We supply drives and motors to builders of robots and handling machines, who fit them into their own axes. We need an AC servo motor with a holding brake and position feedback, ready to bolt on.

1. Output: 13.3 N m at stall, 53 N m peak, and 2.4 kW at 2,000 rpm, from our drive's 320 V DC bus.
2. Mounting: four 10 mm holes on a 130 mm circle. The machine centres the motor with a 52 mm spigot, 3.5 mm long.
3. Shaft end: 24 j6, plain, 38 mm long, with an M6 thread in its end. A pulley pushed home must not rub on the mounting face.
4. Shaft loads: 600 N radially, 20 mm in front of the mounting face, and 100 N of thrust either way. Bearings must last 20,000 h at full speed.
5. With its 24 V supply off, the brake must hold the full stall torque. Service shops must be able to change it without drawing the rotor or setting the feedback again.
6. Our drive reads a two-pole resolver at 7 V, 10 kHz. It also has a 24 V input that must trip before the winding overheats.
7. Connections: M23 receptacles, 8 pins for power and 12 for feedback, facing the shaft end.
8. Size and mass: within 135 mm square, 320 mm behind the mounting face and 105 mm above the shaft's axis for the connections; 19 kg at most.
9. It must turn smoothly at low speed.
10. Surroundings: IP55, rooms up to 40 °C, any attitude.
11. Volume: 3,000 a year.

The maker has its own machining, sheet metal, press, welding, winding and paint shops. Regular suppliers cover castings, forgings, extrusions, powder metal, plastics, rubber and electrical components.

---

**What the ratings ask of the body**

1. *Rotor size.* I start with a 55 mm magnet diameter and a 129 mm stack. Stall torque then needs a shear of 13.3 / (2π x 0.0275² x 0.129) = 22 kPa at the rotor's surface, which is reasonable for a motor without a fan. The length adds up to 50 + 133 + 35 + 61 + 10 = 289 mm behind the mounting face.

2. *The laminations are the outer wall.* The limit of 135 mm leaves room for a cast sleeve round the stack. A sleeve would seal better, but it adds a long casting to bore and a joint in the path of the heat. Each phase has 104 turns of about 0.38 m, or 0.74 ohm at 145 °C, so stall loses 3 x 8.6² x 0.74 = 164 W. I let the sheets give that heat straight to the air. The price is 259 joints between sheets and end plates that only resin and paint seal.

3. *A square section with corner recesses.* The mounting bolts stand at 46 mm from both centre lines. Recesses 22 mm deep let a key reach them, and the front housing is scooped out further for their heads. The eight ears that remain carry the housings' screws and dowels.

**Torque without ripple**

4. *Winding.* Eight poles and 24 slots give each coil a span of three slots, exactly one pole. Twelve coils of 26 turns, in 1.32 mm wire, carry 8.6 / 1.37 = 6.3 A/mm². Six coil heads lie close to the stack and six cross over them, parted by aramid paper. A thermal switch on each phase opens at 145 °C. The heads are potted.

5. *Stepped rotor.* This pairing cogs every 360 / 24 = 15°. Skewed slots would cancel that but make winding harder. I use three equal sintered cores, each turned 5° from the next, so the steps cover one period. Each core sits on another of its three keyways, which lets one press tool make all three. Eight magnets per core are bonded between ribs and wrapped in glass fibre, leaving an air gap of (57 - 55.8) / 2 = 0.6 mm.

**A shaft that carries a pulley**

6. *Front bearing fixed, rear bearing free.* The bearing centres are 185.5 mm apart and the load acts 40.5 mm ahead of the front one. The front bearing carries 600 x 226 / 185.5 = 731 N and the rear one 131 N. Thrust, preload and the rotor's weight add up to 100 + 90 + 30 = 220 N along the shaft, so the front bearing's equivalent load is about 0.56 x 731 + 2 x 220 = 849 N. A 6006, rated at about 13.3 kN, lasts (13,300 / 849)³ million turns, or 32,000 h at 2,000 rpm. A retainer and a circlip make it take thrust both ways. The rear 6204 slides against a 90 N wave washer, so the shaft can grow with heat.

7. *One recess for spigot and seal.* The 52 mm recess is 4 mm deep, then holds a 28 x 52 x 7 lip seal. The machine's 3.5 mm spigot stops 0.5 mm short of it. The seal's 28 mm track stands 2 mm out of the flange and stops a pulley there. The front bearing's 30 mm bore passes over the track with 1 mm all round. With the shaft up, a closed recess would hold up to 4 mm of water against the seal. A groove 6 mm wide and 4 mm deep therefore runs from it to the flange's edge, beside the leak-test port, and leaves 3 mm of wall behind it.

**A brake that can be changed**

8. *Brake behind the rear bearing, resolver behind the brake.* A brake at the front would be shut in by the rotor. Behind the bearing it comes off with the rotor in place. The resolver goes last, because it is turned to its zero on the finished motor. I choose a frameless one, as a housed unit would need its own bearings and a coupling.

9. *Keeping the zero.* The resolver's stator stays clamped in the brake housing while that housing is off. A pilot with 0.02 mm of play centres the housing and a 3 mm dowel in a 3.1 mm hole clocks it. At a radius of 59 mm, refitting can shift the zero by up to 0.1°, or 0.4° electrical with four pole pairs. The play of the resolver's key adds to this and is still to be worked out.

10. *Plugs inside.* The leads of stator, brake and resolver end in keyed plugs on the cross wall under the cover. The windows in the rear housings pass the plugs of stator and brake. The connector block brings its own tested harness, which drops through two ports. Phases and earth have 2.5 mm² leads.

**Torque, link by link**

- Winding: estimated at 13.8 N m at 8.6 A and 55 N m at 37 A, against 13.3 and 53. Both are still to be tested.
- Cores: shrunk on. Their keys alone would see (53 / 3) / 0.014 / (16 x 1.5) = 53 MPa.
- Shaft: 21 MPa of torsion at the 23.4 mm relief groove, at peak torque. The radial load adds 600 x 18 / 1,258 = 9 MPa of bending. Trebled for the notch, they make √(27² + 3 x 63²) = 112 MPa, against about 250 MPa that C45 bears in lasting reversed bending.
- Stator to front housing: four M6 tie screws at 8 N m pull about 6.7 kN each. Friction of 0.12 at 60 mm holds about 190 N m.
- Brake: 15.8 N m. Its key sees 15.8 / 0.009 / (8 x 2.5) = 88 MPa.

**How the pieces are made**

- Front, bearing and brake housings and cover: A356, gravity die-cast for sound metal in thick ears and sealing seats, then turned and drilled; the front housing is also milled for its drain groove, and the brake housing where the connector block sits. The shapes are drafted and open straight.
- Connector block: A380, pressure die-cast for its thin walls.
- Laminations: M400-50A from a progressive die, which 774,000 sheets a year justify.
- End plates: S235, laser-cut and welded to the stack. Their faces are then turned 133 ±0.05 mm apart, so sheet tolerance doesn't reach the bearings.
- Shaft: C45, turned and milled, with a hardened seal track and ground seats.
- Balance rings and resolver clamps: turned. Bearing retainer: laser-cut.
- Slot papers, gasket and label: cut on steel-rule dies.
- Bought: bearings, seals, magnets, brake, resolver, thermal switches, receptacles, plugs, warning labels and fasteners.

**Assembly**

1. Stack, weld and turn the stator; line, wind, wedge and pot it.
2. Shrink rings and cores onto the shaft; bond the magnets, wrap, magnetise and balance. Press on the rear bearing.
3. Fit the front bearing and its retainer in the front housing. Press in the rotor and fit the circlip.
4. Lower the stator over the rotor, add the bearing housing and tighten the tie screws crosswise.
5. Fit the brake, its housing and the resolver, with the resolver's clamps still loose.
6. Fit the block with its harness, the earth terminal, sockets and plugs.
7. Set the resolver to zero and tighten its clamps. Close the cover, press in the lip seal, leak-test, plug the port and stick on the labels.

To change the brake, take off the cover, unplug stator and brake, remove the resolver's nut and rotor, and draw off the brake housing. The hub's circlip and three screws then free the brake. The resolver's clamps stay tight.

**Verdict on each need**

1. Stall and peak torque: to be tested; the estimates have only 4% in hand, and a shortfall would mean a longer stack with its turns matched anew. 2.4 kW at 2,000 rpm is 11.5 N m and needs an estimated 300 V of the 320 V: to be tested.
2. Mounting: met, with four 10 mm holes on 130 mm and a 52 mm recess 4 mm deep for the 3.5 mm spigot.
3. Shaft end: met, 24 j6, plain, 40 - 2 = 38 mm long, with an M6 thread; the shoulder keeps a pulley 2 mm clear.
4. Radial load: met, 112 of 250 MPa in the shaft. Thrust: met, as with the rotor's weight it puts at most 130 / 64 = 2 MPa on the circlip's groove. Fatigue life: met, 32,000 h at the front against 20,000. Grease life: to be worked out with the bearings' supplier and tested, as the rear bearing may reach 112 °C.
5. Brake: rated 15.8 against 13.3 N m, but its torque when hot and before running-in isn't shown. The supplier has to state it for 113 °C; below 13.3 N m, a stronger brake is needed. Change without drawing the rotor: met. Zero kept: to be tested on the drive.
6. Resolver: met, bought with two poles for 7 V, 10 kHz. Trip at 145 °C: to be tested.
7. Receptacles: met, M23 with 8 and 12 pins, both facing the shaft end.
8. Size: met, at 120 mm square, 289 mm long and 92 mm above the axis, against 135, 320 and 105. Mass: 17 of 19 kg by estimate, to be weighed.
9. Smooth running: to be tested.
10. IP55 and 40 °C: to be tested. With the shaft up, the flange's groove drains the recess, but only through the 0.5 mm gap under the machine's spigot, and a jet can reach the lip seal the same way. The IP55 test has to include this attitude, with the jet on the groove's mouth.
11. 3,000 a year: the dies and press tools suit it.

Trade-offs I accept: a potted stator can't be rewound, chipped paint lets the sheets rust, and the rear seals run at an estimated 102 to 113 °C, so they are fluoro-rubber.

Housings that hot burn a hand, and that I don't accept without a warning: a yellow hot-surface triangle of 40 mm sits on each side of the brake housing, and the manual must tell builders to guard the motor wherever people can reach it. This stays open until the buyer agrees to that guarding.

design.py (build123d, millimetres) builds the pieces and their assembly, and ends with product, the parts list, where each made piece names the folder of its shop programs. Its other words: bodies: what moves as one, the first standing still; joins: how the copies of a body hold; joints: a tree, each at 0 in the pose drawn; holds_by: the pair that keeps a setting, or hand, or load; flexible: thin and springy; stops: copies that meet at the end of a range; cables: drawn only; order: each copy with the way it comes from, and how far; show: about six seconds of the product at work; stands: false if it is held, hung or bolted down; mounted: what a wall, door or bench holds; in_place: wound, tied or threaded where it sits; yearly: how many are made in a year; spec: the ratings, loads, sizes and flows of such a product; drives: what moves each axis. Part 1 of 3:

FILE: design.py
"""Brushless AC servo motor, 120 mm frame, with holding brake and resolver.

Pieces on the axis are built with z along the shaft, toward the rear, and y up.
A station is a distance behind the flange face.
"""
import math
from collections import namedtuple
from functools import cache

from build123d import *


# ---- Outside
WIDTH = 120
AXIS_HEIGHT = WIDTH / 2
LEDGE = 38  # from the axis to the walls of the corner recesses
RECESS_R = 12
EDGE_R = 1.5
FLANGE_T, FLANGE_R = 12, 10
MOUNT_PCD, MOUNT_D = 130, 10  # IEC 60072 FF130 hole pattern
SCOOP_D = 20  # room for the heads of the mounting bolts
FRONT_L, BEARING_HOUSING_L, BRAKE_HOUSING_L, COVER_L = 50, 35, 61, 10
SHEET, SHEETS = 0.5, 258
STACK_L = SHEET * SHEETS
PLATE_T = 2  # the stator's end plates, as faced
STACK_AT = FRONT_L + PLATE_T
BEARING_HOUSING_AT = STACK_AT + STACK_L + PLATE_T
BRAKE_HOUSING_AT = BEARING_HOUSING_AT + BEARING_HOUSING_L
COVER_AT = BRAKE_HOUSING_AT + BRAKE_HOUSING_L
LABEL_W, LABEL_H, LABEL_T = 32, 70, 0.2
WARNING_D = 46  # circle through the corners of the hot-surface triangle
PRY_W, PRY_H, PRY_FROM = 8, 1.5, 55.8  # notches for a blade at the top and bottom of the cover's joint

# ---- Castings
STOCK, BLOCK_STOCK = 1.2, 0.6  # on machined faces of the gravity castings and of the pressure casting
CAST_R, RIB_W = 1.5, 4  # inside corners and ribs
DRAFT, LONG_DRAFT, COVER_DRAFT, CORE_DRAFT = 0.8, 0.6, 1.5, 2
LEAD, SEAL_LEAD = 0.5, 1  # lead-in chamfers; the longer one lets an O-ring in

# ---- Screws and dowels in the eight ears of the section
EAR_FAR, EAR_NEAR = 53, 29
TIE_HOLES = [(x, y) for y in (EAR_FAR, -EAR_FAR) for x in (EAR_NEAR, -EAR_NEAR)]
SIDE_HOLES = [(y, x) for x, y in TIE_HOLES]
STACKING_HOLES = [(EAR_FAR, -EAR_NEAR), (-EAR_FAR, EAR_NEAR)]
DOWEL_HOLE, PIN_HOLE = STACKING_HOLES[0], (55.5, 20)  # pilots centre the housings, and one dowel clocks each joint
PITCH = {2.5: 0.45, 3: 0.5, 4: 0.7, 5: 0.8, 6: 1, 8: 1.25}
CLEAR = {2.5: 2.9, 3: 3.4, 4: 4.5, 5: 5.5, 6: 6.6}
HEAD = {2.5: 4.5, 3: 5.5, 4: 7, 5: 8.5, 6: 10}  # ISO 4762
HEX_KEY = {2.5: 2, 3: 2.5, 4: 3, 5: 4, 6: 5}
SINK = {4: (8, 4.5), 5: (9, 6), 6: (10.5, 6.5)}  # counterbores: diameter, depth
TIE_M, TIE_L, TIE_TAP = 6, 180, 21
HOUSING_M, HOUSING_SCREW_L, HOUSING_TAP = 5, 65, 12
COVER_M, COVER_SCREW_L, COVER_TAP = 4, 14, 10
DOWEL_D, DOWEL_L, DOWEL_DEPTH = 5, 16, 10
PIN_D, PIN_L, PIN_DEPTH = 3, 10, 6  # the brake housing's dowel
DOWEL_FIT, STACKING_D, PIN_CLEAR = 0.02, 5.2, 3.1  # tight in one piece, free in the next

# ---- Shaft, bearings and lip seal
END_D, END_L = 24, 40  # 24 j6 as in IEC 60072, but shorter and without a key
END_M, END_TAP, END_CENTRE_D, TAIL_CENTRE_D = 6, 17, 7, 3
TRACK_D, SHOULDER_OUT = 28, 2  # the seal's track stands out of the flange as the pulley's shoulder
SEAL_AT, SEAL_OD, SEAL_W = 4, 52, 7  # the recess before it takes a machine's spigot of 3.5
DRAIN_X, DRAIN_W = 12, 6  # the groove that drains this recess, beside the leak-test port
FRONT_BORE, FRONT_OD, FRONT_W, FRONT_RING = 30, 55, 13, 38.2  # bearing 6006, which passes the track with 1 mm all round
REAR_BORE, REAR_OD, REAR_W, REAR_RING = 20, 47, 14, 28.6  # bearing 6204
FRONT_BEARING_AT, REAR_BEARING_AT = 14, 199
RETAINER_AT = FRONT_BEARING_AT + FRONT_W
NIP = 0.2  # under the retainer and the resolver clamps, so that they always bear on what they hold
FRONT_BOSS_AT = RETAINER_AT - NIP
LAND_D, REAR_LAND_D = 48, 38  # inside the shoulders of the bearing seats
JOURNAL_FIT, CORE_FIT, SLIP_FIT, CLOSE_FIT = 0.01, 0.03, 0.02, 0.01  # k5, a shrink fit, f6, g5
COLLAR_D, REAR_COLLAR_D, NECK_D = 35, 26, 13
RELIEF_W, RELIEF_DEPTH = 2, 0.3  # beside ground shoulders
FRONT_CLIP_D, FRONT_CLIP_T, FRONT_CLIP_SLOT = 28.6, 1.5, 1.6  # DIN 471
HUB_CLIP_D, HUB_CLIP_T, HUB_CLIP_SLOT = 17, 1.2, 1.3
# DIN 6885 A keys: width and height, length, depth in the shaft, depth in the hub
BRAKE_KEY, CORE_KEY, RESOLVER_KEY = (6, 14, 3.5, 2.8), (4, 20, 2.5, 1.8), (2, 8, 1.2, 1)
TAIL_M, TAIL_L, TAIL_RELIEF_D, TAIL_RELIEF_W = 8, 10.5, 6.2, 2.5
NUT_AF, NUT_H, NUT_COLLAR = 13, 6.8, 2.4  # with a locking insert
WAVE_OD, WAVE_ID, WAVE_T, WAVE_H = 46.6, 39.2, 0.6, 2.2  # free height 3.9
RETAINER_D, RETAINER_T, RETAINER_PCD = 84, 4, 67
RETAINER_M, RETAINER_SCREW_L, RETAINER_TAP, RETAINER_SINK = 4, 12, 10, 9
PLUG_M, PLUG_L, PLUG_DROP, PLUG_AT, PLUG_TAP = 6, 6, 50, 1, 9

# ---- Stator
SLOTS, BORE_D, TOOTH_W = 24, 57, 4.2
SLOT_PITCH = 360 / SLOTS
SLOT_MOUTH, SLOT_NECK, SLOT_TOP, SLOT_CENTRE = 2.2, 29.4, 30.5, 42.5
SLOT_R = SLOT_CENTRE * math.sin(math.radians(SLOT_PITCH / 2)) - TOOTH_W / 2  # the round root meets both flanks
LINER_T, LINER_PLAY, CUFF = 0.25, 0.05, 2.5
WEDGE_T, WEDGE_NOSE, WEDGE_END = 0.3, 30.6, 33.3  # a U: the centre of its nose, and the end of its legs
COIL_SPAN = 3  # slots
HEAD_RISE, HEAD_GAP, LOW_TIER, HIGH_TIER = 3, 1, 8.5, 4.5
HEAD_INNER, TIER_SPLIT, LOW_TIER_R, HIGH_TIER_R = 33.5, 40.3, 48, 47.5
LINK_R, LINK_H, LINK_FROM, LINK_ARC, COIL_END_D = 44, 3, -54, 339, 1.4
PLATE_BORE, PILOT_L = 99, 3.5
POT_BORE = 59
FRONT_POT_D, FRONT_POT_L, REAR_POT_D, REAR_POT_L = 100, 20, 105, 23
SWITCH_W, SWITCH_L, SWITCH_T, SWITCH_R, SLEEVE_T = 6, 12, 4, 38, 0.4
SWITCH_ANGLES = (0, 60, 120)  # three neighbouring upper coils, one of each phase

# ---- Rotor
POLES, CORES, CORE_L, CORE_AF, CORE_BORE, SKEW = 8, 3, 44, 46, 28, 5
CORE_D = 51.2  # over the ribs between the magnets
CORE_TURNS = [(1 - k) * (3 * 360 / POLES - SKEW) for k in range(CORES)]  # each core sits on another of its three keyways
MAGNET_W, MAGNET_L, MAGNET_D, MAGNET_PLAY, WRAP_T = 17.2, 43.5, 55, 0.2, 0.4
CORES_AT = STACK_AT + (STACK_L - CORES * CORE_L) / 2
RING_D, RING_T, RING_PCD, RING_HOLE, RING_HOLE_COUNT = MAGNET_D, 5, 42, 9, 12

# ---- O-rings and spigots
CORD, GLAND_DEPTH, GLAND_W = 2, 1.5, 2.7
SPIGOT_D, SPIGOT_BORE, SPIGOT_L, GLAND_AT = 108, 99, 7, 2
PILOT_PLAY, COVER_PLAY = 0.02, 0.1  # in the joints that centre bearings and resolver, and in the cover's

# ---- Brake
BRAKE_D, BRAKE_L, BRAKE_PCD, BRAKE_SLEEVE = 84, 33, 72, 8
BRAKE_FLANGE, BRAKE_DISC, ARMATURE_T, BRAKE_GAP = 4, 6, 4, 0.2
BRAKE_M, BRAKE_SCREW_L, BRAKE_BOSS_AT = 5, 40, 23
HUB_D, HUB_BORE, HUB_L = 28, 18, 20
HUB_AT = BRAKE_HOUSING_AT + BRAKE_FLANGE

# ---- Resolver, size 15
RESOLVER_D, RESOLVER_L, RESOLVER_BORE, RESOLVER_ROTOR_D = 36.83, 16, 9.52, 20
RESOLVER_AT, RESOLVER_PROUD = 257, 2
RESOLVER_SEAT = RESOLVER_D + PILOT_PLAY
TAIL_AT = RESOLVER_AT + RESOLVER_L
WEB_AT, WEB_T = 34.5, 5  # the brake housing's cross wall
CLAMP_PCD, CLAMP_D, CLAMP_HUB, CLAMP_T = 46, 12, 7, 2.5
CLAMP_M, CLAMP_SCREW_L, CLAMP_TAP = 3, 10, 8
EARTH, EARTH_AT, EARTH_TURN, EARTH_FACE_D = (0, 33.5), 48, 40, 12
EARTH_M, EARTH_SCREW_L, EARTH_TAP = 4, 8, 8.5
LUG_T, LUG_BARREL, LUG_BARREL_AT, LUG_BARREL_L = 0.8, 4, 7, 4.8
LOCK_D, LOCK_BORE, LOCK_T = 7.6, 4.6, 0.9  # DIN 127 B, pressed flat

# ---- Leads and their plugs, which lie on the cross wall under the cover
PHASE_D, CONTROL_D, SIGNAL_D = 2.7, 1.3, 1  # ETFE leads of 2.5, 0.5 and 0.14 mm2
LEAD_R = 45.3  # the leads' way past the brake
PHASE_ANGLES, SWITCH_LEAD_ANGLES, BRAKE_LEAD_ANGLES = (-29.3, -41.4, -51), (-58, -60.5), (163, 160)
STATOR_WINDOW, BRAKE_WINDOW = (-66, 46), (151, 22)  # first angle and arc; the plugs pass through them
WINDOW_R, BEARING_WINDOW, WEB_WINDOW = 3, (32.5, 48), (30, 49.5)  # corners; inner and outer radius
# Its place (angle, radius), the side of the socket, its size, and its ways (across, up, lead)
Connector = namedtuple("Connector", "angle radius side width height socket plug ways")
STATOR_LINK = Connector(0, 34, 1, 18, 10, 13, 10, [*[(x, 3.5, PHASE_D) for x in (5.5, 0, -5.5)], *[(x, 8.3, CONTROL_D) for x in (1.5, -1.5)]])
BRAKE_LINK = Connector(135, 37, -1, 7, 5.5, 10, 7, [(x, 2.8, CONTROL_D) for x in (-1.25, 1.25)])
RESOLVER_LINK = Connector(215, 37, -1, 8.5, 7, 10, 7, [(x, z, SIGNAL_D) for x in (-2.5, 0, 2.5) for z in (4.8, 2.2)])
LINKS = (STATOR_LINK, BRAKE_LINK, RESOLVER_LINK)
NOSE_L, SHROUD_T, LUG_R, LUG_H = 6, 0.8, 3.3, 3
LINK_M, LINK_SCREW_L = 3, 8

# ---- Connector block, built upright: x across, y to the rear, z up
BLOCK_AT, BLOCK_W, BLOCK_L, BLOCK_H = 243, 58, 35, 33
BLOCK_WALL, BLOCK_FRONT, ROOM_DRAFT = 3, 5, 1.8
FOOT_W, FOOT_T, FOOT_R = 62, 3.5, 2
BLOCK_SCREWS = [(side * x, y) for x, y in ((27, 12), (24, 31)) for side in (1, -1)]
BLOCK_M, BLOCK_SCREW_L, BLOCK_TAP, GROOVE_W = 3, 10, 6.5, 6.4
SEAT_UP, GASKET_T, GASKET_SQUEEZED = 58.2, 1, 0.8
BLOCK_UP = SEAT_UP + GASKET_SQUEEZED
CHANNEL_W, GASKET_W, GASKET_LIP = 58, 57, 0.5  # the gasket lies between two rails of the foot
SOCKET_X, SOCKET_UP, SOCKET_HOLE, SOCKET_HOLE_L = 14.7, 77.5, 20, 7
SOCKET_D, SOCKET_L, SOCKET_BORE = 23, 15, 19  # M23 x 1 receptacle
SOCKET_FLANGE, SOCKET_FLANGE_T, SOCKET_PATTERN = 26, 2.5, 19.8
SOCKET_M, SOCKET_SCREW_L, SOCKET_TAP = 2.5, 8, 6.2
SOCKET_SPIGOT, INSERT_D, INSERT_AT, PIN_TIP = 4, 17, -6, -13
PIN_TAIL, INSERT_END = 3, 6.5  # the insert shrouds the crimp barrels
SOCKET_RING, SOCKET_CORD = 21, 1
PORT_AT, PORT_L, PORT_R, PORT_DEPTH = 264.5, 12, 3.5, 12  # a land stays between the ports and the cover's register
PORTS = [(9.5, 26), (-14.5, 16)]  # middle and width, for power and for feedback; the sockets pass through them


def polar(radius, angle):
    return radius * math.cos(math.radians(angle)), radius * math.sin(math.radians(angle))


def circle_of(pcd, count, start):
    return [polar(pcd / 2, start + k * 360 / count) for k in range(count)]


def slope(angle):
    return math.tan(math.radians(angle))


def turned(x, y, angle):
    c, s = polar(1, angle)
    return c * x - s * y, s * x + c * y


def lug_centre(link):
    return link.width / 2 + LUG_R, link.side * LUG_R


def on_link(link, across, along):
    """A point of a connector in the motor's section."""
    return turned(link.radius + across, along, link.angle)


MOUNT_HOLES = circle_of(MOUNT_PCD, 4, 45)
RETAINER_HOLES = circle_of(RETAINER_PCD, 4, 45)
BRAKE_HOLES = circle_of(BRAKE_PCD, 3, 30)
CLAMP_HOLES = circle_of(CLAMP_PCD, 3, 60)
LINK_HOLES = [on_link(link, *lug_centre(link)) for link in LINKS]
RING_HOLES = circle_of(RING_PCD, RING_HOLE_COUNT, 0)
SOCKET_HOLES = [(a * SOCKET_PATTERN / 2, b * SOCKET_PATTERN / 2) for a in (1, -1) for b in (1, -1)]
POWER_PINS = {"U": (5, -1.5), "V": (0, -5.5), "W": (-5, -1.5), "PE": (0, -0.5)}
CONTROL_PINS = [polar(6, angle) for angle in (36, 72, 108, 144)]  # A to D
FEEDBACK_PINS = circle_of(11.2, 9, 10) + circle_of(4.6, 3, 30)
SLOT_ANGLES = [(k + 0.5) * SLOT_PITCH for k in range(SLOTS)]


# ---------------------------------------------------------------- Sketches and cutters
def facing_up(face):
    return face if face.normal_at().Z > 0 else -face


def outline(points, plane=Plane.XY):
    """A polygon; a third number rounds that corner."""
    with BuildSketch() as flat:
        with BuildLine():
            Polyline(*[p[:2] for p in points], close=True)
        make_face()
        for x, y, radius in (p for p in points if len(p) == 3):
            fillet(flat.vertices().sort_by_distance((x, y, 0))[0], radius)
    return plane * facing_up(flat.face())


def section(points):
    """Half the section of a turned shape, from (diameter, z) corners."""
    return outline([(d / 2, *rest) for d, *rest in points], Plane.XZ)


def tube(bore, outside, start, end):
    return section([(bore, start), (outside, start), (outside, end), (bore, end)])


def mirrored(half):
    """Corners on one side of the x axis, and back along the other."""
    return [(x, -y, *r) for x, y, *r in half] + half[::-1]


def body_corners(shrink=0.0):
    """The square section with its four recesses."""
    far, near = WIDTH / 2 - shrink, LEDGE - shrink
    quarter = [(far, near, EDGE_R), (near, near, RECESS_R + shrink), (near, far, EDGE_R)]
    return [(c * x - s * y, s * x + c * y, r) for c, s in ((1, 0), (0, 1), (-1, 0), (0, -1)) for x, y, r in quarter]


def drill_depth(size, tap):
    return round(tap + 2 * PITCH[size], 1)


def tapped_hole(size, tap):
    """A blind thread from z = 0 down, with its tap drill."""
    core, deep = size - PITCH[size], drill_depth(size, tap)
    with BuildPart() as hole:
        revolve(section([(0, 0), (size, 0), (size, -tap), (core, -tap), (core, -deep), (0, -deep - core / 2 * slope(20))]), Axis.Z)
    return hole.part


def dowel_hole(d, depth):
    """Reamed from z = 0 down; the drill goes a little deeper."""
    seat, core, deep = d - DOWEL_FIT, d - 0.2, depth + 1
    with BuildPart() as hole:
        revolve(section([(0, 0), (d + 2 * LEAD, 0), (seat, -LEAD), (seat, -depth), (core, -depth), (core, -deep), (0, -deep - core / 2 * slope(20))]), Axis.Z)
    return hole.part


def core_pin(d0, z0, d1, z1):
    with BuildPart() as pin:
        revolve(section([(0, z0), (d0, z0), (d1, z1), (0, z1)]), Axis.Z)
    return pin.part


def cored(d, mouth, foot):
    """Corners of the core for a bore that is machined to d, with its stock and draft."""
    raw = d - 2 * STOCK
    return [(raw, mouth), (raw - 2 * abs(mouth - foot) * slope(CORE_DRAFT), foot)]


def sector(inner, outer, start, arc):
    with BuildSketch() as flat:
        with BuildLine():
            outside, inside = CenterArc((0, 0), outer, start, arc), CenterArc((0, 0), inner, start, arc)
            Line(outside @ 0, inside @ 0)
            Line(outside @ 1, inside @ 1)
        make_face()
    return facing_up(flat.face())


def pocket(inner, outer, holes, boss_d):
    """The hollow from one rib to the next; each rib ends in the boss of a screw."""
    start, arc = math.degrees(math.atan2(holes[0][1], holes[0][0])), 360 / len(holes)
    with BuildSketch() as flat:
        add(sector(inner / 2, outer / 2, start, arc))
        for angle, hole in zip((start, start + arc), holes):
            Rectangle(outer, RIB_W, rotation=angle, align=(Align.MIN, Align.CENTER), mode=Mode.SUBTRACT)
            with Locations(hole):
                Circle(boss_d / 2, mode=Mode.SUBTRACT)
        fillet(flat.vertices(), 2.5)
    return flat.face()


def drafted(flat, start, end, angle, corner=0.0):
    """A sketch drawn from z = start to end, narrowing as it goes; corner rounds the far edge."""
    base = Plane(origin=(0, 0, start), x_dir=(1, 0, 0), z_dir=(0, 0, math.copysign(1, end - start)))
    with BuildPart() as prism:
        extrude(Pos(0, 0, start) * flat, abs(end - start), dir=base.z_dir)
        draft(prism.faces().filter_by(Plane.XY, reverse=True), base, angle)
        if corner:
            fillet(prism.edges().group_by(Axis.Z)[-1 if end > start else 0], corner)
    return prism.part


def facing_front(z):
    return Plane(origin=(0, 0, z), x_dir=(-1, 0, 0), z_dir=(0, 0, -1))


def lead_window(radii, angles):
    with BuildSketch() as window:
        add(sector(*radii, *angles))
        fillet(window.vertices(), WINDOW_R)
    return window.face()


def counterbore(d, face, depth, way, lead=LEAD, inner=0):
    """The cut for a bore with a lead-in, from a face; way is +1 or -1 along z."""
    return [(inner, face), (d + 2 * lead, face), (d, face + way * lead), (d, face + way * depth), (inner, face + way * depth)]


def gland(pot_d, face, way):
    """The register for an end plate's pilot, which also squeezes the O-ring on the potted head."""
    return counterbore(pot_d + 2 * GLAND_DEPTH, face, PILOT_L + GLAND_W, way, SEAL_LEAD)


def spigot_profile(face, way, play):
    """A spigot with an O-ring groove, from its tip to the face that it stands on."""
    d, root = SPIGOT_D - play, SPIGOT_D - 2 * GLAND_DEPTH
    rows = [(d - 2 * LEAD, SPIGOT_L), (d, SPIGOT_L - LEAD), (d, GLAND_AT + GLAND_W), (root, GLAND_AT + GLAND_W), (root, GLAND_AT), (d, GLAND_AT), (d, 0)]
    return [(size, face + way * z) for size, z in rows]


def raw_spigot(face, way):
    """The ring that is cast for a spigot, with a fillet at its outer foot."""
    tip, under, raw, bore = face + way * SPIGOT_L, face - way, SPIGOT_D + 2 * STOCK, SPIGOT_BORE - 2
    return section([(bore - 0.6, under), (raw + 4, under), (raw + 4, face), (raw + 0.6, face, CAST_R), (raw, tip), (bore, tip)])


def spigot_cut(face, way, play):
    tip, past, wide = face + way * SPIGOT_L, face + way * (SPIGOT_L + 2 * STOCK), 1.5 * WIDTH
    return section([(SPIGOT_BORE - 4, tip), *spigot_profile(face, way, play), (wide, face), (wide, past), (SPIGOT_BORE - 4, past)])


# ---------------------------------------------------------------- Front housing
FRONT_FLOOR, FRONT_BOSS_D, BOSS_FACE_D = 7, 64, RETAINER_D + 2
FRONT_GLAND = gland(FRONT_POT_D, FRONT_L, -1)
SEAL_SEAT = counterbore(SEAL_OD, 0, SEAL_AT + SEAL_W, 1)
FRONT_SEAT = counterbore(FRONT_OD, FRONT_BOSS_AT, FRONT_W - NIP, -1)


@cache
def front_casting():
    top, boss, land = FRONT_L + STOCK, FRONT_BOSS_AT + STOCK, SEAL_AT + SEAL_W - STOCK
    with BuildPart() as casting:
        with BuildSketch(Plane.XY.offset(-STOCK)):
            RectangleRounded(WIDTH, WIDTH, FLANGE_R)
        extrude(amount=FLANGE_T + STOCK, taper=DRAFT)
        extrude(outline(body_corners(), Plane.XY.offset(-STOCK)), top + STOCK, taper=DRAFT)
        with Locations(*MOUNT_HOLES):
            add(core_pin(SCOOP_D, FLANGE_T, SCOOP_D + 1.6, top), mode=Mode.SUBTRACT)
        # Room for the winding head; below it, ribs from the bearing boss toward the mounting holes
        revolve(section([(0, top), (FRONT_POT_D + 0.8, top), (FRONT_POT_D - 0.2, boss, CAST_R), (0, boss)]), Axis.Z, mode=Mode.SUBTRACT)
        hollow = drafted(pocket(FRONT_BOSS_D, FRONT_POT_D - 3.4, RETAINER_HOLES, 10), boss, FRONT_FLOOR, CORE_DRAFT, CAST_R)
        with PolarLocations(0, len(RETAINER_HOLES)):
            add(hollow, mode=Mode.SUBTRACT)
        with Locations((0, 3.6 - PLUG_DROP)):  # a channel for the leak-test port to open into
            add(core_pin(5.6, FRONT_FLOOR, 6.8, boss + CAST_R), mode=Mode.SUBTRACT)
        seal, bearing, neck = cored(SEAL_OD, -STOCK, land), cored(FRONT_OD, boss, FRONT_BEARING_AT + STOCK), cored(LAND_D - 2, FRONT_BEARING_AT + STOCK, land)
        revolve(section([(0, -STOCK), seal[0], (*seal[1], CAST_R), *neck[::-1], (*bearing[1], CAST_R), bearing[0], (0, boss)]), Axis.Z, mode=Mode.SUBTRACT)
    return casting.part


def make_front_housing():
    with BuildPart() as housing:
        add(front_casting())
        split(bisect_by=Plane.XY)
        split(bisect_by=Plane.XY.offset(FRONT_L), keep=Keep.BOTTOM)
        revolve(tube(0, BOSS_FACE_D, FRONT_BOSS_AT, FRONT_BOSS_AT + STOCK), Axis.Z, mode=Mode.SUBTRACT)
        revolve(section(SEAL_SEAT), Axis.Z, mode=Mode.SUBTRACT)
        revolve(section(FRONT_SEAT), Axis.Z, mode=Mode.SUBTRACT)
        revolve(section(FRONT_GLAND), Axis.Z, mode=Mode.SUBTRACT)
        Hole(LAND_D / 2)
        with Locations((DRAIN_X, -WIDTH / 2, 0)):  # drain groove, from the recess out through the flange's edge
            Box(DRAIN_W, WIDTH - 40, 2 * SEAL_AT, mode=Mode.SUBTRACT)
        with Locations(facing_front(0)):
            with Locations(*MOUNT_HOLES):
                CounterSinkHole(MOUNT_D / 2, MOUNT_D / 2 + LEAD, FLANGE_T + 1, 90)
            with Locations((0, -PLUG_DROP)):  # leak-test port
                add(tapped_hole(PLUG_M, PLUG_TAP), mode=Mode.SUBTRACT)
                CounterSinkHole(PLUG_M / 2, PLUG_M / 2 + LEAD, 1, 90)
        with Locations((0, 0, FRONT_L)):
            with Locations(*TIE_HOLES):
                add(tapped_hole(TIE_M, TIE_TAP), mode=Mode.SUBTRACT)
            with Locations(DOWEL_HOLE):
                add(dowel_hole(DOWEL_D, DOWEL_DEPTH), mode=Mode.SUBTRACT)
        with Locations(*[(x, y, FRONT_BOSS_AT) for x, y in RETAINER_HOLES]):
            add(tapped_hole(RETAINER_M, RETAINER_TAP), mode=Mode.SUBTRACT)
    return housing.part


def make_retainer():
    with BuildPart() as plate:
        with BuildSketch():
            Circle(RETAINER_D / 2)
            Circle(LAND_D / 2, mode=Mode.SUBTRACT)
        extrude(amount=RETAINER_T)
        with Locations(*[(x, y, RETAINER_T) for x, y in RETAINER_HOLES]):
            CounterSinkHole(CLEAR[RETAINER_M] / 2, RETAINER_SINK / 2, RETAINER_T, 90)
    return plate.part


# ---------------------------------------------------------------- Bearing housing
BEARING_WEB_AT, SMALL_BOSS_FACE_D, BRAKE_FACE_D = 29, 60, SPIGOT_BORE
REAR_BOSS_AT = REAR_BEARING_AT - BEARING_HOUSING_AT
REAR_GLAND = gland(REAR_POT_D, 0, 1)
REAR_SEAT = counterbore(REAR_OD, REAR_BOSS_AT, REAR_W + WAVE_H, 1)


@cache
def bearing_casting():
    back, boss, floor = BEARING_HOUSING_L + STOCK, REAR_BOSS_AT - STOCK, REAR_BOSS_AT + REAR_W + WAVE_H - STOCK
    with BuildPart() as casting:
        extrude(outline(body_corners(), Plane.XY.offset(-STOCK)), back + STOCK, taper=DRAFT)
        revolve(raw_spigot(back, 1), Axis.Z)
        # Room for the winding head; behind it, ribs from the bearing boss with bosses for the brake
        revolve(section([(0, -STOCK), (REAR_POT_D + 0.8, -STOCK), (REAR_POT_D - 0.2, BRAKE_BOSS_AT, CAST_R), (57, BRAKE_BOSS_AT, CAST_R), (56.4, boss), (0, boss)]), Axis.Z, mode=Mode.SUBTRACT)
        hollow = drafted(pocket(60.4, REAR_POT_D - 3.4, BRAKE_HOLES, 13), BRAKE_BOSS_AT, BEARING_WEB_AT, CORE_DRAFT, CAST_R)
        with PolarLocations(0, len(BRAKE_HOLES)):
            add(hollow, mode=Mode.SUBTRACT)
        seat, neck = cored(REAR_OD, boss, floor), cored(REAR_LAND_D, floor, back)
        revolve(section([(0, boss), seat[0], (*seat[1], CAST_R), *neck, (0, back)]), Axis.Z, mode=Mode.SUBTRACT)
        add(drafted(lead_window(BEARING_WINDOW, STATOR_WINDOW), BEARING_WEB_AT - 1, back, CORE_DRAFT), mode=Mode.SUBTRACT)
    return casting.part


def make_bearing_housing():
    back = BEARING_HOUSING_L
    with BuildPart() as housing:
        add(bearing_casting())
        split(bisect_by=Plane.XY)
        revolve(spigot_cut(back, 1, PILOT_PLAY), Axis.Z, mode=Mode.SUBTRACT)
        revolve(tube(0, BRAKE_FACE_D, back, back + SPIGOT_L), Axis.Z, mode=Mode.SUBTRACT)  # the brake's face
        revolve(tube(0, SMALL_BOSS_FACE_D, REAR_BOSS_AT - STOCK, REAR_BOSS_AT), Axis.Z, mode=Mode.SUBTRACT)
        revolve(section(REAR_SEAT), Axis.Z, mode=Mode.SUBTRACT)
        revolve(section(REAR_GLAND), Axis.Z, mode=Mode.SUBTRACT)
        Hole(REAR_LAND_D / 2)
        with Locations((0, 0, back)):
            with Locations(*TIE_HOLES):
                CounterBoreHole(CLEAR[TIE_M] / 2, SINK[TIE_M][0] / 2, SINK[TIE_M][1])
            with Locations(*SIDE_HOLES):
                add(tapped_hole(HOUSING_M, HOUSING_TAP), mode=Mode.SUBTRACT)
            with Locations(*BRAKE_HOLES):
                Hole(BRAKE_M / 2)
            with Locations(PIN_HOLE):
                add(dowel_hole(PIN_D, PIN_DEPTH), mode=Mode.SUBTRACT)
        with Locations(Location(DOWEL_HOLE, (180, 0, 0))):
            add(dowel_hole(DOWEL_D, DOWEL_DEPTH), mode=Mode.SUBTRACT)
    return housing.part


# ---------------------------------------------------------------- Brake housing
RESOLVER_BOSS = TAIL_AT - RESOLVER_PROUD - BRAKE_HOUSING_AT
RESOLVER_LAND_D = 33
RESOLVER_POCKET = counterbore(RESOLVER_SEAT, RESOLVER_BOSS, RESOLVER_L - RESOLVER_PROUD, -1)
SPIGOT_SEAT_L = SPIGOT_L + 0.5
FRONT_REGISTER = counterbore(SPIGOT_D, 0, SPIGOT_SEAT_L, 1, SEAL_LEAD)
REAR_REGISTER = counterbore(SPIGOT_D, BRAKE_HOUSING_L, SPIGOT_SEAT_L, -1, SEAL_LEAD, SPIGOT_BORE)
SEAT_FROM, SEAT_W = BLOCK_AT - BRAKE_HOUSING_AT - 2, FOOT_W + 2  # the milled seat of the block


@cache
def brake_casting():
    back, web, boss = BRAKE_HOUSING_L + STOCK, WEB_AT + WEB_T, RESOLVER_BOSS + STOCK
    shoulder = RESOLVER_AT - BRAKE_HOUSING_AT + STOCK
    with BuildSketch() as bosses:  # round the resolver and under its clamps
        Circle(23)
        with Locations(*CLAMP_HOLES):
            Circle(4.6)
        fillet(bosses.vertices(), 2.5)
    with BuildPart() as casting:
        extrude(outline(body_corners(), Plane.XY.offset(-STOCK)), back + STOCK, taper=LONG_DRAFT)
        # Rooms for the brake and for the resolver
        front, rear = cored(SPIGOT_D, -STOCK, WEB_AT), cored(SPIGOT_D, back, web)
        revolve(section([(0, -STOCK), front[0], (*front[1], CAST_R), (0, WEB_AT)]), Axis.Z, mode=Mode.SUBTRACT)
        revolve(section([(0, back), rear[0], (*rear[1], CAST_R), (0, web)]), Axis.Z, mode=Mode.SUBTRACT)
        add(drafted(bosses.sketch, web, boss, CORE_DRAFT))
        with Locations(EARTH):
            add(core_pin(10.6, web, 9.8, EARTH_AT + STOCK))
        fillet([e for e in casting.edges().filter_by_position(Axis.Z, web - 0.1, web + 0.1) if math.hypot((e @ 0).X, (e @ 0).Y) < LEAD_R], CAST_R)
        seat, neck = cored(RESOLVER_D, boss, shoulder), cored(RESOLVER_LAND_D - 2, shoulder, WEB_AT)
        revolve(section([(0, WEB_AT), *neck[::-1], (*seat[1], CAST_R), seat[0], (0, boss)]), Axis.Z, mode=Mode.SUBTRACT)
        for angles in (STATOR_WINDOW, BRAKE_WINDOW):
            add(drafted(lead_window(WEB_WINDOW, angles), web, WEB_AT, CORE_DRAFT), mode=Mode.SUBTRACT)
    return casting.part


def make_brake_housing():
    back = BRAKE_HOUSING_L
    top = Plane(origin=(0, SEAT_UP, 0), x_dir=(-1, 0, 0), z_dir=(0, 1, 0))  # its y runs to the rear
    with BuildPart() as housing:
        add(brake_casting())
        split(bisect_by=Plane.XY)
        split(bisect_by=Plane.XY.offset(back), keep=Keep.BOTTOM)
        revolve(section(FRONT_REGISTER), Axis.Z, mode=Mode.SUBTRACT)
        revolve(section(REAR_REGISTER), Axis.Z, mode=Mode.SUBTRACT)
        revolve(tube(0, SMALL_BOSS_FACE_D, RESOLVER_BOSS, RESOLVER_BOSS + STOCK), Axis.Z, mode=Mode.SUBTRACT)
        revolve(section(RESOLVER_POCKET), Axis.Z, mode=Mode.SUBTRACT)
        Hole(RESOLVER_LAND_D / 2)
        with Locations((0, 0, back)):
            with Locations(*SIDE_HOLES):
                CounterBoreHole(CLEAR[HOUSING_M] / 2, SINK[HOUSING_M][0] / 2, SINK[HOUSING_M][1])
            with Locations(*TIE_HOLES):
                add(tapped_hole(COVER_M, COVER_TAP), mode=Mode.SUBTRACT)
        with Locations(*[(x, y, RESOLVER_BOSS) for x, y in CLAMP_HOLES]):
            add(tapped_hole(CLAMP_M, CLAMP_TAP), mode=Mode.SUBTRACT)
        with Locations((*EARTH, EARTH_AT)):
            Cylinder(EARTH_FACE_D / 2, STOCK, align=(Align.CENTER, Align.CENTER, Align.MIN), mode=Mode.SUBTRACT)
            add(tapped_hole(EARTH_M, EARTH_TAP), mode=Mode.SUBTRACT)
        with Locations(*[(x, y, WEB_AT + WEB_T) for x, y in LINK_HOLES]):
            Hole(LINK_M / 2, WEB_T)
        with Locations(facing_front(0)):
            with Locations((-PIN_HOLE[0], PIN_HOLE[1])):
                CounterSinkHole(PIN_CLEAR / 2, PIN_CLEAR / 2 + LEAD, PIN_DEPTH, 90)
        # Seat of the connector block, with a port for power and one for feedback
        with BuildSketch(top):
            with Locations((0, SEAT_FROM)):
                RectangleRounded(SEAT_W, back, PORT_R, align=(Align.CENTER, Align.MIN))
        extrude(amount=2, mode=Mode.SUBTRACT)
        with BuildSketch(top):
            for x, wide in PORTS:
                with Locations((-x, PORT_AT - BRAKE_HOUSING_AT)):
                    RectangleRounded(wide, PORT_L, PORT_R)
        extrude(amount=-PORT_DEPTH, mode=Mode.SUBTRACT)
        with Locations(top):
            with Locations(*[(x, y + BLOCK_AT - BRAKE_HOUSING_AT) for x, y in BLOCK_SCREWS]):
                add(tapped_hole(BLOCK_M, BLOCK_TAP), mode=Mode.SUBTRACT)
    return housing.part


# ---------------------------------------------------------------- Rear cover
COVER_WALL = 4


def pry_notches():
    with BuildPart() as notches:
        with BuildSketch(Plane.XY.offset(PRY_H)):
            with Locations((0, PRY_FROM + PRY_W / 2), (0, -PRY_FROM - PRY_W / 2)):
                RectangleRounded(PRY_W, PRY_W, CAST_R)
        extrude(amount=-PRY_H - STOCK - CAST_R, taper=-CORE_DRAFT)
    return notches.part


@cache
def cover_casting():
    tip, floor = -SPIGOT_L - STOCK, COVER_L - COVER_WALL
    with BuildPart() as casting:
        extrude(outline(body_corners((BRAKE_HOUSING_L + STOCK) * slope(LONG_DRAFT)), Plane.XY.offset(-STOCK)), COVER_L + STOCK, taper=COVER_DRAFT)
        fillet(casting.edges().group_by(Axis.Z)[-1], 1)
        revolve(raw_spigot(-STOCK, -1), Axis.Z)
        revolve(section([(0, tip), (SPIGOT_BORE + 1, tip), (SPIGOT_BORE, floor, 2), (0, floor)]), Axis.Z, mode=Mode.SUBTRACT)
        add(pry_notches(), mode=Mode.SUBTRACT)
    return casting.part


def make_cover():
    with BuildPart() as cover:
        add(cover_casting())
        revolve(spigot_cut(0, -1, COVER_PLAY), Axis.Z, mode=Mode.SUBTRACT)
        with Locations(*[(x, y, COVER_L) for x, y in TIE_HOLES]):
            CounterBoreHole(CLEAR[COVER_M] / 2, SINK[COVER_M][0] / 2, SINK[COVER_M][1])
    return cover.part


# ---------------------------------------------------------------- Connector block
BLOCK_RAW = -GASKET_SQUEEZED - BLOCK_STOCK


def block_room():
    """Corners of the room inside; it goes round the screws' grooves, and two ribs keep the receptacles' inner threads blind."""
    rib = [(1.9, BLOCK_FRONT, 1.8), (2.8, 8.2, 1), (6.6, 8.2, 1), (7.5, BLOCK_FRONT, 1.8)]
    half = [*rib, (22.3, BLOCK_FRONT, 2), (22.3, 16, 2), (25.5, 19, 2), (25.5, 23.5, 2), (18.5, 26.5, 2), (18.5, BLOCK_L - BLOCK_WALL, 2)]
    return half + [(-x, y, r) for x, y, r in half[::-1]]


def hood_corners(front):
    """Corners of the hood, with a groove or a notch for each screw."""
    (side_x, side_y), (rear_x, rear_y), r, x = BLOCK_SCREWS[0], BLOCK_SCREWS[2], GROOVE_W / 2, BLOCK_W / 2
    half = [(x, front, EDGE_R), (x, side_y - r, EDGE_R), (side_x - r, side_y - r, r - 0.2), (side_x - r, side_y + r, r - 0.2), (x, side_y + r, EDGE_R),
            (x, rear_y - r, EDGE_R), (rear_x - r, rear_y - r, r), (rear_x - r, BLOCK_L - 0.2, EDGE_R)]
    return half + [(-x, y, r) for x, y, r in half[::-1]]


def block_core():
    return drafted(outline(block_room()), BLOCK_RAW, BLOCK_H - BLOCK_WALL, ROOM_DRAFT, 0.6)


@cache
def block_casting():
    front = -2 * BLOCK_STOCK
    with BuildPart() as casting:
        add(drafted(outline(hood_corners(front + 0.2)), BLOCK_RAW, BLOCK_H, DRAFT, 0.8))
        with BuildSketch(Plane.XY.offset(BLOCK_RAW)):
            with Locations((0, front)):
                RectangleRounded(FOOT_W, BLOCK_L - front, FOOT_R, align=(Align.CENTER, Align.MIN))
        extrude(amount=FOOT_T - BLOCK_RAW, taper=CORE_DRAFT)
        add(block_core(), mode=Mode.SUBTRACT)
    return casting.part


def make_block():
    with BuildPart() as block:
        add(block_casting())
        split(bisect_by=Plane.XY.offset(-GASKET_SQUEEZED))
        # The bare rails beside this channel stop the gasket's squeeze and earth the block
        Box(CHANNEL_W, 3 * BLOCK_L, GASKET_SQUEEZED, align=(Align.CENTER, Align.CENTER, Align.MAX), mode=Mode.SUBTRACT)
        split(bisect_by=Plane.XZ, keep=Keep.BOTTOM)
        with Locations(*[(x, y, FOOT_T) for x, y in BLOCK_SCREWS]):
            Hole(CLEAR[BLOCK_M] / 2, FOOT_T)
        with Locations(Plane.XZ):
            with Locations(*[(x, SOCKET_UP - BLOCK_UP) for x in (SOCKET_X, -SOCKET_X)]):
                Hole(SOCKET_HOLE / 2, SOCKET_HOLE_L)
                with Locations(*SOCKET_HOLES):
                    add(tapped_hole(SOCKET_M, SOCKET_TAP), mode=Mode.SUBTRACT)
    return block.part


def gasket_corners():
    """An open notch goes round each screw."""
    (side_x, side_y), (rear_x, rear_y), r, x = BLOCK_SCREWS[0], BLOCK_SCREWS[2], CLEAR[BLOCK_M] / 2, GASKET_W / 2
    half = [(x, 0, 0.5), (x, side_y - r, 0.5), (side_x - r, side_y - r, 1.5), (side_x - r, side_y + r, 1.5), (x, side_y + r, 0.5),
            (x, rear_y - r, 0.5), (rear_x - r, rear_y - r, 1.5), (rear_x - r, BLOCK_L, 0.5)]
    return half + [(-x, y, r) for x, y, r in half[::-1]]


# The gasket overhangs both ports and keeps the leads off their edges
GASKET_WINDOWS = [[(a * (wide / 2 - GASKET_LIP) - x, b * (PORT_L / 2 - GASKET_LIP) + PORT_AT - BLOCK_AT, PORT_R - GASKET_LIP) for a, b in ((1, 1), (-1, 1), (-1, -1), (1, -1))] for x, wide in PORTS]


def make_gasket():
    with BuildPart() as gasket:
        extrude(outline(gasket_corners()), GASKET_T)
        for window in GASKET_WINDOWS:
            extrude(outline(window), GASKET_T, mode=Mode.SUBTRACT)
    return gasket.part


LABEL_CORNERS = [(a * LABEL_W / 2, b * LABEL_H / 2, 1) for a, b in ((1, 1), (-1, 1), (-1, -1), (1, -1))]


def make_label():
    with BuildPart() as label:
        extrude(outline(LABEL_CORNERS), LABEL_T)
    return label.part


def make_warning_label():
    with BuildPart() as warning:
        extrude(outline([(x, y, 2) for x, y in circle_of(WARNING_D, 3, 90)]), LABEL_T)
    return warning.part


# ---------------------------------------------------------------- Stator
def slot_half_width(radius, inset=0.0):
    """Between teeth with parallel flanks."""
    return radius * slope(SLOT_PITCH / 2) - (TOOTH_W / 2 + inset) / math.cos(math.radians(SLOT_PITCH / 2))


SLOT_OPENING = [(BORE_D / 2 - 1, SLOT_MOUTH / 2), (SLOT_NECK, SLOT_MOUTH / 2), (SLOT_TOP, slot_half_width(SLOT_TOP))]
LINER_TOP = SLOT_TOP + 0.1
COPPER_INSET = LINER_PLAY + LINER_T
WEDGE_INSET = COPPER_INSET + LINER_PLAY


def slot_shape(opening, inset=0.0):
    """From the corners at one side of its opening, round the root."""
    x, y = polar(SLOT_R - inset, 90 + SLOT_PITCH / 2)
    with BuildSketch() as flat:
        with BuildLine():
            sides = Polyline(*mirrored([(SLOT_CENTRE + x, y), *opening[::-1]]))
            ThreePointArc(sides @ 1, (SLOT_CENTRE + SLOT_R - inset, 0), sides @ 0)
        make_face()
    return facing_up(flat.face())


def slot_inside(top, inset):
    """The slot from a radius to its root, drawn in all round."""
    return slot_shape([(top, slot_half_width(top, inset))], inset)


def wedge_radius(inset):
    return WEDGE_NOSE * math.sin(math.radians(SLOT_PITCH / 2)) - TOOTH_W / 2 - inset


def wedge_shape(end, inset):
    """The slot's narrow end with a round nose, drawn in from both flanks."""
    nose = wedge_radius(inset)
    x, y = polar(nose, 90 + SLOT_PITCH / 2)
    with BuildSketch() as flat:
        with BuildLine():
            sides = Polyline(*mirrored([(WEDGE_NOSE + x, y), (end, slot_half_width(end, inset))]))
            ThreePointArc(sides @ 1, (WEDGE_NOSE - nose, 0), sides @ 0)
        make_face()
    return facing_up(flat.face())


def make_lamination():
    with BuildPart() as lamination:
        with BuildSketch():
            add(outline(body_corners()))
            Circle(BORE_D / 2, mode=Mode.SUBTRACT)
            with PolarLocations(0, SLOTS, SLOT_ANGLES[0]):
                add(slot_shape(SLOT_OPENING), mode=Mode.SUBTRACT)
            with Locations(*TIE_HOLES):
                Circle(CLEAR[TIE_M] / 2, mode=Mode.SUBTRACT)
            with Locations(*STACKING_HOLES):
                Circle(STACKING_D / 2, mode=Mode.SUBTRACT)
        extrude(amount=SHEET)
    return lamination.part


def pilot_profile(pot_d, way):
    """From the pilot's tip to the joint face; z = 0 lies on the stack."""
    d, tip = pot_d + 2 * GLAND_DEPTH - PILOT_PLAY, PLATE_T + PILOT_L
    return [(d - 0.6, way * tip), (d, way * (tip - 0.3)), (d, way * PLATE_T)]


# The sheets are stacked to length under a press, to the nearest sheet, and welded to both plates. Faces and pilots are
# then turned on a mandrel in the bore, 133 +-0.05 apart. These bare faces earth the stack through the housings
def end_plate(pot_d, way):
    pilot = pilot_profile(pot_d, way)
    with BuildPart() as plate:
        extrude(outline(body_corners()), way * PLATE_T)
        revolve(section([(0, way * PLATE_T), (0, pilot[0][1]), *pilot]), Axis.Z)
        Hole(PLATE_BORE / 2)
        with Locations(*TIE_HOLES):
            Hole(CLEAR[TIE_M] / 2)
        with Locations(*STACKING_HOLES):
            Hole(STACKING_D / 2)
    return plate.part


def make_front_plate():
    return end_plate(FRONT_POT_D, -1)


def make_rear_plate():
    return end_plate(REAR_POT_D, 1)


def make_liner():
    with BuildPart() as liner:
        with BuildSketch(Plane.XY.offset(-CUFF)):
            add(slot_inside(LINER_TOP, LINER_PLAY))
            add(slot_inside(LINER_TOP - 1, COPPER_INSET), mode=Mode.SUBTRACT)
        extrude(amount=STACK_L + 2 * CUFF)
    return liner.part


def make_wedge():  # its nose bears on both tooth tips, and its legs lap 2.7 mm inside the liner
    with BuildPart() as wedge:
        with BuildSketch(Plane.XY.offset(-CUFF)):
            add(wedge_shape(WEDGE_END, WEDGE_INSET))
            add(wedge_shape(WEDGE_END + 1, WEDGE_INSET + WEDGE_T), mode=Mode.SUBTRACT)
        extrude(amount=STACK_L + 2 * CUFF)
    return wedge.part


LEG_ARC = 0.8 * SLOT_PITCH
COIL_ARC = COIL_SPAN * SLOT_PITCH + LEG_ARC
HIGH_COILS = [4 * k * SLOT_PITCH for k in range(SLOTS // 4)]  # the middles of the coils that cross over the others
LOW_COILS = [angle + 2 * SLOT_PITCH for angle in HIGH_COILS]
PAPER_AT = HEAD_RISE + HEAD_GAP + LOW_TIER
HEAD_TOP = PAPER_AT + LINER_T + HIGH_TIER
FRONT_HEADS = Location((0, 0, 0), (180, 0, 0)) * Location((0, 0, 0), (0, 0, 2 * SLOT_PITCH))
REAR_HEADS = Location((0, 0, STACK_L))
PAPER_PLACES = [end * Location((0, 0, PAPER_AT), (0, 0, angle)) for end in (FRONT_HEADS, REAR_HEADS) for angle in HIGH_COILS]
HEADS_END = STACK_L + HEAD_TOP
POT_END = STACK_L + REAR_POT_L


def phase_paper_corners():
    """A band under the whole of an upper coil, with a tongue between its legs."""
    half, tongue, band, rim = COIL_ARC / 2, COIL_ARC / 2 - LEG_ARC - 0.3, TIER_SPLIT + 0.4, LOW_TIER_R + 0.5
    side = [(*polar(HEAD_INNER - 1, tongue), 0.5), (*polar(band, tongue), 0.5), (*polar(band, half), 0.5), (*polar(rim, half), 0.5)]
    return [(x, -y, r) for x, y, r in side] + [(rim / math.cos(math.radians(half)), 0, rim - 1.5)] + side[::-1]


@cache
def make_phase_paper():  # it parts a coil from the two of other phases that it crosses
    with BuildPart() as paper:
        extrude(outline(phase_paper_corners()), LINER_T)
    return paper.part


def coil_legs():
    return [sector(HEAD_INNER, TIER_SPLIT, start, LEG_ARC) for start in (-COIL_ARC / 2, COIL_ARC / 2 - LEG_ARC)]


@cache
def coil_heads():
    """The heads at one end: six coils turn outward close to the stack, and six cross over them. No coil touches another."""
    with BuildPart() as heads:
        with BuildSketch(Plane.XY.offset(HEAD_RISE)):
            with PolarLocations(0, len(HIGH_COILS) + len(LOW_COILS)):
                add(coil_legs())
        extrude(amount=HEAD_GAP + LOW_TIER)
        with BuildSketch(Plane.XY.offset(HEAD_RISE + HEAD_GAP)) as low:
            with PolarLocations(0, len(LOW_COILS), LOW_COILS[0]):
                add(sector(HEAD_INNER, LOW_TIER_R, -COIL_ARC / 2, COIL_ARC))
                add(sector(HEAD_INNER - 1, TIER_SPLIT + HEAD_GAP, LEG_ARC - COIL_ARC / 2, COIL_ARC - 2 * LEG_ARC), mode=Mode.SUBTRACT)
            fillet([v for v in low.vertices() if math.hypot(v.X, v.Y) > LOW_TIER_R - 1], 2)
        extrude(amount=LOW_TIER)
        with BuildSketch(Plane.XY.offset(PAPER_AT)):
            with PolarLocations(0, len(HIGH_COILS)):
                add(coil_legs())
        extrude(amount=LINER_T)
        with BuildSketch(Plane.XY.offset(PAPER_AT + LINER_T)):
            with PolarLocations(0, len(HIGH_COILS)):
                add(sector(HEAD_INNER, HIGH_TIER_R, -COIL_ARC / 2, COIL_ARC))
        extrude(amount=HIGH_TIER)
    return heads.part


PHASE_LANES, SWITCH_LANES, BRAKE_LANES = ([polar(LEAD_R, angle) for angle in angles] for angles in (PHASE_ANGLES, SWITCH_LEAD_ANGLES, BRAKE_LEAD_ANGLES))


@cache
def make_winding():  # twelve coils of 26 turns, four in series to a phase, in star, drawn as solid bundles
    with BuildPart() as winding:
        with BuildSketch(Plane.XY.offset(-HEAD_RISE)):
            with PolarLocations(0, SLOTS, SLOT_ANGLES[0]):
                add([wedge_shape(WEDGE_END + LINER_PLAY, WEDGE_INSET + WEDGE_T + LINER_PLAY), slot_inside(WEDGE_END + LINER_PLAY, COPPER_INSET)])
        extrude(amount=STACK_L + 2 * HEAD_RISE)
        with Locations(FRONT_HEADS, REAR_HEADS):
            add(coil_heads())
        # The coils' ends, their links and the star point, each in a glass sleeve, are laced into one ring
        with BuildSketch(Plane.XY.offset(STACK_L + PAPER_AT)):
            with PolarLocations((LINK_R + HIGH_TIER_R) / 2, len(LOW_COILS), LOW_COILS[0]):
                Circle(COIL_END_D / 2)
        extrude(amount=HEAD_TOP - PAPER_AT)
        extrude(Pos(0, 0, HEADS_END) * sector(LINK_R, HIGH_TIER_R, LINK_FROM, LINK_ARC), LINK_H)
        with BuildSketch(Plane.XY.offset(HEADS_END + LINK_H)):  # the leads of the phases
            with Locations(*PHASE_LANES):
                Circle(PHASE_D / 2 - 0.1)
        extrude(amount=POT_END - HEADS_END - LINK_H)
    return winding.part


SWITCH_PLACE = Location((0, 0, HEADS_END))

SLEEVE_PLACES = [SWITCH_PLACE * Location((0, 0, 0), (0, 0, angle)) * Location((SWITCH_R, 0, 0)) for angle in SWITCH_ANGLES]


@cache
def make_thermal_switch():  # three in series, with their links
    link, beside, up = HEAD_INNER - CONTROL_D / 2, SWITCH_L / 2 + 3, SWITCH_T / 2
    with BuildPart() as switch:
        with BuildSketch(Plane.XY.offset(SLEEVE_T)):
            with PolarLocations(SWITCH_R, len(SWITCH_ANGLES), SWITCH_ANGLES[0], SWITCH_ANGLES[-1], endpoint=True):
                Rectangle(SWITCH_W, SWITCH_L)
        extrude(amount=SWITCH_T)
        with BuildSketch(Plane.XY.offset(up)):
            add(sector(link - CONTROL_D, link, SWITCH_LEAD_ANGLES[-1] - 1.5, SWITCH_ANGLES[-1] - SWITCH_LEAD_ANGLES[-1] + 20))
            with PolarLocations(SWITCH_R, len(SWITCH_ANGLES), SWITCH_ANGLES[0], SWITCH_ANGLES[-1], endpoint=True):
                Rectangle(CONTROL_D, beside, align=(Align.CENTER, Align.MIN))
                with Locations((CONTROL_D / 2, beside)):
                    Rectangle(SWITCH_R - link + 3.2, CONTROL_D, align=(Align.MAX, Align.CENTER))
            add(sector(link - CONTROL_D / 2, LEAD_R + CONTROL_D / 2, SWITCH_LEAD_ANGLES[-1] - 1, SWITCH_LEAD_ANGLES[0] - SWITCH_LEAD_ANGLES[-1] + 2))
        extrude(amount=CONTROL_D)
        with BuildSketch(Plane.XY.offset(up + CONTROL_D)):
            with Locations(*SWITCH_LANES):
                Circle(CONTROL_D / 2 - 0.1)
        extrude(amount=POT_END - HEADS_END - up - CONTROL_D)
    return switch.part


@cache
def make_switch_sleeve():  # a double cap of aramid and polyimide: reinforced insulation between the winding and the 24 V circuit
    with BuildPart() as sleeve:
        with Locations((0, -SWITCH_L / 2 - SLEEVE_T, 0)):
            Box(SWITCH_W + 2 * SLEEVE_T, SWITCH_L + SLEEVE_T + 2, SWITCH_T + 2 * SLEEVE_T, align=(Align.CENTER, Align.MIN, Align.MIN))
        with Locations((0, -SWITCH_L / 2, SLEEVE_T)):
            Box(SWITCH_W, SWITCH_L, SWITCH_T, align=(Align.CENTER, Align.MIN, Align.MIN), mode=Mode.SUBTRACT)
        with Locations((0, 0, SWITCH_T / 2)):  # it is shrunk down round the leads
            Box(CONTROL_D, SWITCH_L, CONTROL_D, align=(Align.CENTER, Align.MIN, Align.MIN), mode=Mode.SUBTRACT)
    return sleeve.part


def potted_head(d, length, face, way):
    """It fills the end plate; beyond the pilot lie the seat of the O-ring and a taper that leads the ring on."""
    tip = PLATE_T + PILOT_L
    rows = [(BORE_D, 0), (PLATE_BORE, 0), (PLATE_BORE, tip), (d, tip), (d, tip + GLAND_W - 0.2), (d - 1, tip + GLAND_W + 0.6), (d - 2, length, 1.5), (POT_BORE, length, 1)]
    return section([(size, face + way * z, *r) for size, z, *r in rows])


def make_potting():
    with BuildPart() as potting:
        revolve(potted_head(FRONT_POT_D, FRONT_POT_L, 0, -1), Axis.Z)
        revolve(potted_head(REAR_POT_D, REAR_POT_L, STACK_L, 1), Axis.Z)
        with BuildSketch():  # resin in the slots' mouths
            with PolarLocations(0, SLOTS, SLOT_ANGLES[0]):
                Polygon(*mirrored([(BORE_D / 2 + 0.1, SLOT_MOUTH / 2 - LINER_PLAY), (LINER_TOP, SLOT_MOUTH / 2 - LINER_PLAY)]), align=None)
        extrude(amount=STACK_L)
        with BuildSketch(Plane.XY.offset(-CUFF)):  # liners and wedges
            with PolarLocations(0, SLOTS, SLOT_ANGLES[0]):
                add([slot_inside(LINER_TOP, LINER_PLAY), wedge_shape(WEDGE_END, WEDGE_INSET)])
        extrude(amount=STACK_L + 2 * CUFF, mode=Mode.SUBTRACT)
        add(make_winding(), mode=Mode.SUBTRACT)
        with Locations(*PAPER_PLACES):
            add(make_phase_paper(), mode=Mode.SUBTRACT)
        with Locations(SWITCH_PLACE):
            add(make_thermal_switch(), mode=Mode.SUBTRACT)
        with Locations(*SLEEVE_PLACES):
            add(make_switch_sleeve(), mode=Mode.SUBTRACT)
    return potting.part


# ---------------------------------------------------------------- Rotor
CORE_SEAT_AT = CORES_AT - RING_T
CORE_SEAT_END = CORES_AT + CORES * CORE_L + RING_T + 1
SHAFT_END = TAIL_AT + TAIL_L
# Ground seats: diameter, from, to
GROUND = {"end": (END_D, -END_L, -SHOULDER_OUT),
          "track": (TRACK_D, -SHOULDER_OUT, SEAL_AT + SEAL_W - 1),
          "front": (FRONT_BORE + JOURNAL_FIT, SEAL_AT + SEAL_W, RETAINER_AT),
          "core": (CORE_BORE + CORE_FIT, CORE_SEAT_AT, CORE_SEAT_END),
          "rear": (REAR_BORE + JOURNAL_FIT, REAR_BEARING_AT, HUB_AT),
          "hub": (HUB_BORE - SLIP_FIT, HUB_AT, HUB_AT + HUB_L + 4),
          "resolver": (RESOLVER_BORE - CLOSE_FIT, RESOLVER_AT, TAIL_AT - TAIL_RELIEF_W)}
# Grooves: diameter, from, width
GROOVES = [(END_D - 2 * RELIEF_DEPTH, -SHOULDER_OUT - RELIEF_W, RELIEF_W),
           (FRONT_CLIP_D, FRONT_BEARING_AT - FRONT_CLIP_SLOT, FRONT_CLIP_SLOT), (FRONT_BORE - 2 * RELIEF_DEPTH, RETAINER_AT - RELIEF_W, RELIEF_W),
           (CORE_BORE - 2 * RELIEF_DEPTH, CORE_SEAT_AT, RELIEF_W), (REAR_BORE - 2 * RELIEF_DEPTH, REAR_BEARING_AT, RELIEF_W),
           (HUB_BORE - 2 * RELIEF_DEPTH, HUB_AT, RELIEF_W), (HUB_CLIP_D, HUB_AT + HUB_L, HUB_CLIP_SLOT),
           (RESOLVER_BORE - 2 * RELIEF_DEPTH, RESOLVER_AT, RELIEF_W), (TAIL_RELIEF_D, TAIL_AT - TAIL_RELIEF_W, TAIL_RELIEF_W)]
# Keyways, all in one line, so that the resolver keeps its angle to the magnets: key, seat, stations
KEYWAYS = {"brake": (BRAKE_KEY, HUB_BORE, [HUB_AT + HUB_L / 2]),
           "core": (CORE_KEY, CORE_BORE, [CORES_AT + (k + 0.5) * CORE_L for k in range(CORES)]),
           "resolver": (RESOLVER_KEY, RESOLVER_BORE, [RESOLVER_AT + RESOLVER_L / 2])}


def shaft_profile(stock=0.0):
    """From the shaft end to the collar, and from the tail to the collar; stock is left on the ground seats."""
    def step(size, start, end, lead, left=0.0):
        way = math.copysign(1, end - start)
        return [(size - 2 * lead, start), (size + 2 * left, start + way * (lead + left)), (size + 2 * left, end)]

    def seat(name, lead):
        size, low, high = GROUND[name]
        return step(size, low, high, lead, stock) if low < CORE_SEAT_AT else step(size, high, low, lead, stock)

    ramp = [(GROUND["front"][0] + 2 * stock, z) for z in GROUND["front"][1:]]
    front = [*seat("end", 1), *seat("track", LEAD), *ramp, *step(COLLAR_D, RETAINER_AT, CORE_SEAT_AT, 0.2)]
    rear = [(TAIL_M - 2, SHAFT_END), (TAIL_M, SHAFT_END - 1), *seat("resolver", (GROUND["resolver"][0] - TAIL_M) / 2), *step(NECK_D, RESOLVER_AT, GROUND["hub"][2], 0.3), *seat("hub", LEAD),
            *seat("rear", 0.3), *step(REAR_COLLAR_D, REAR_BEARING_AT, CORE_SEAT_END, LEAD), *seat("core", LEAD)]
    return front, rear
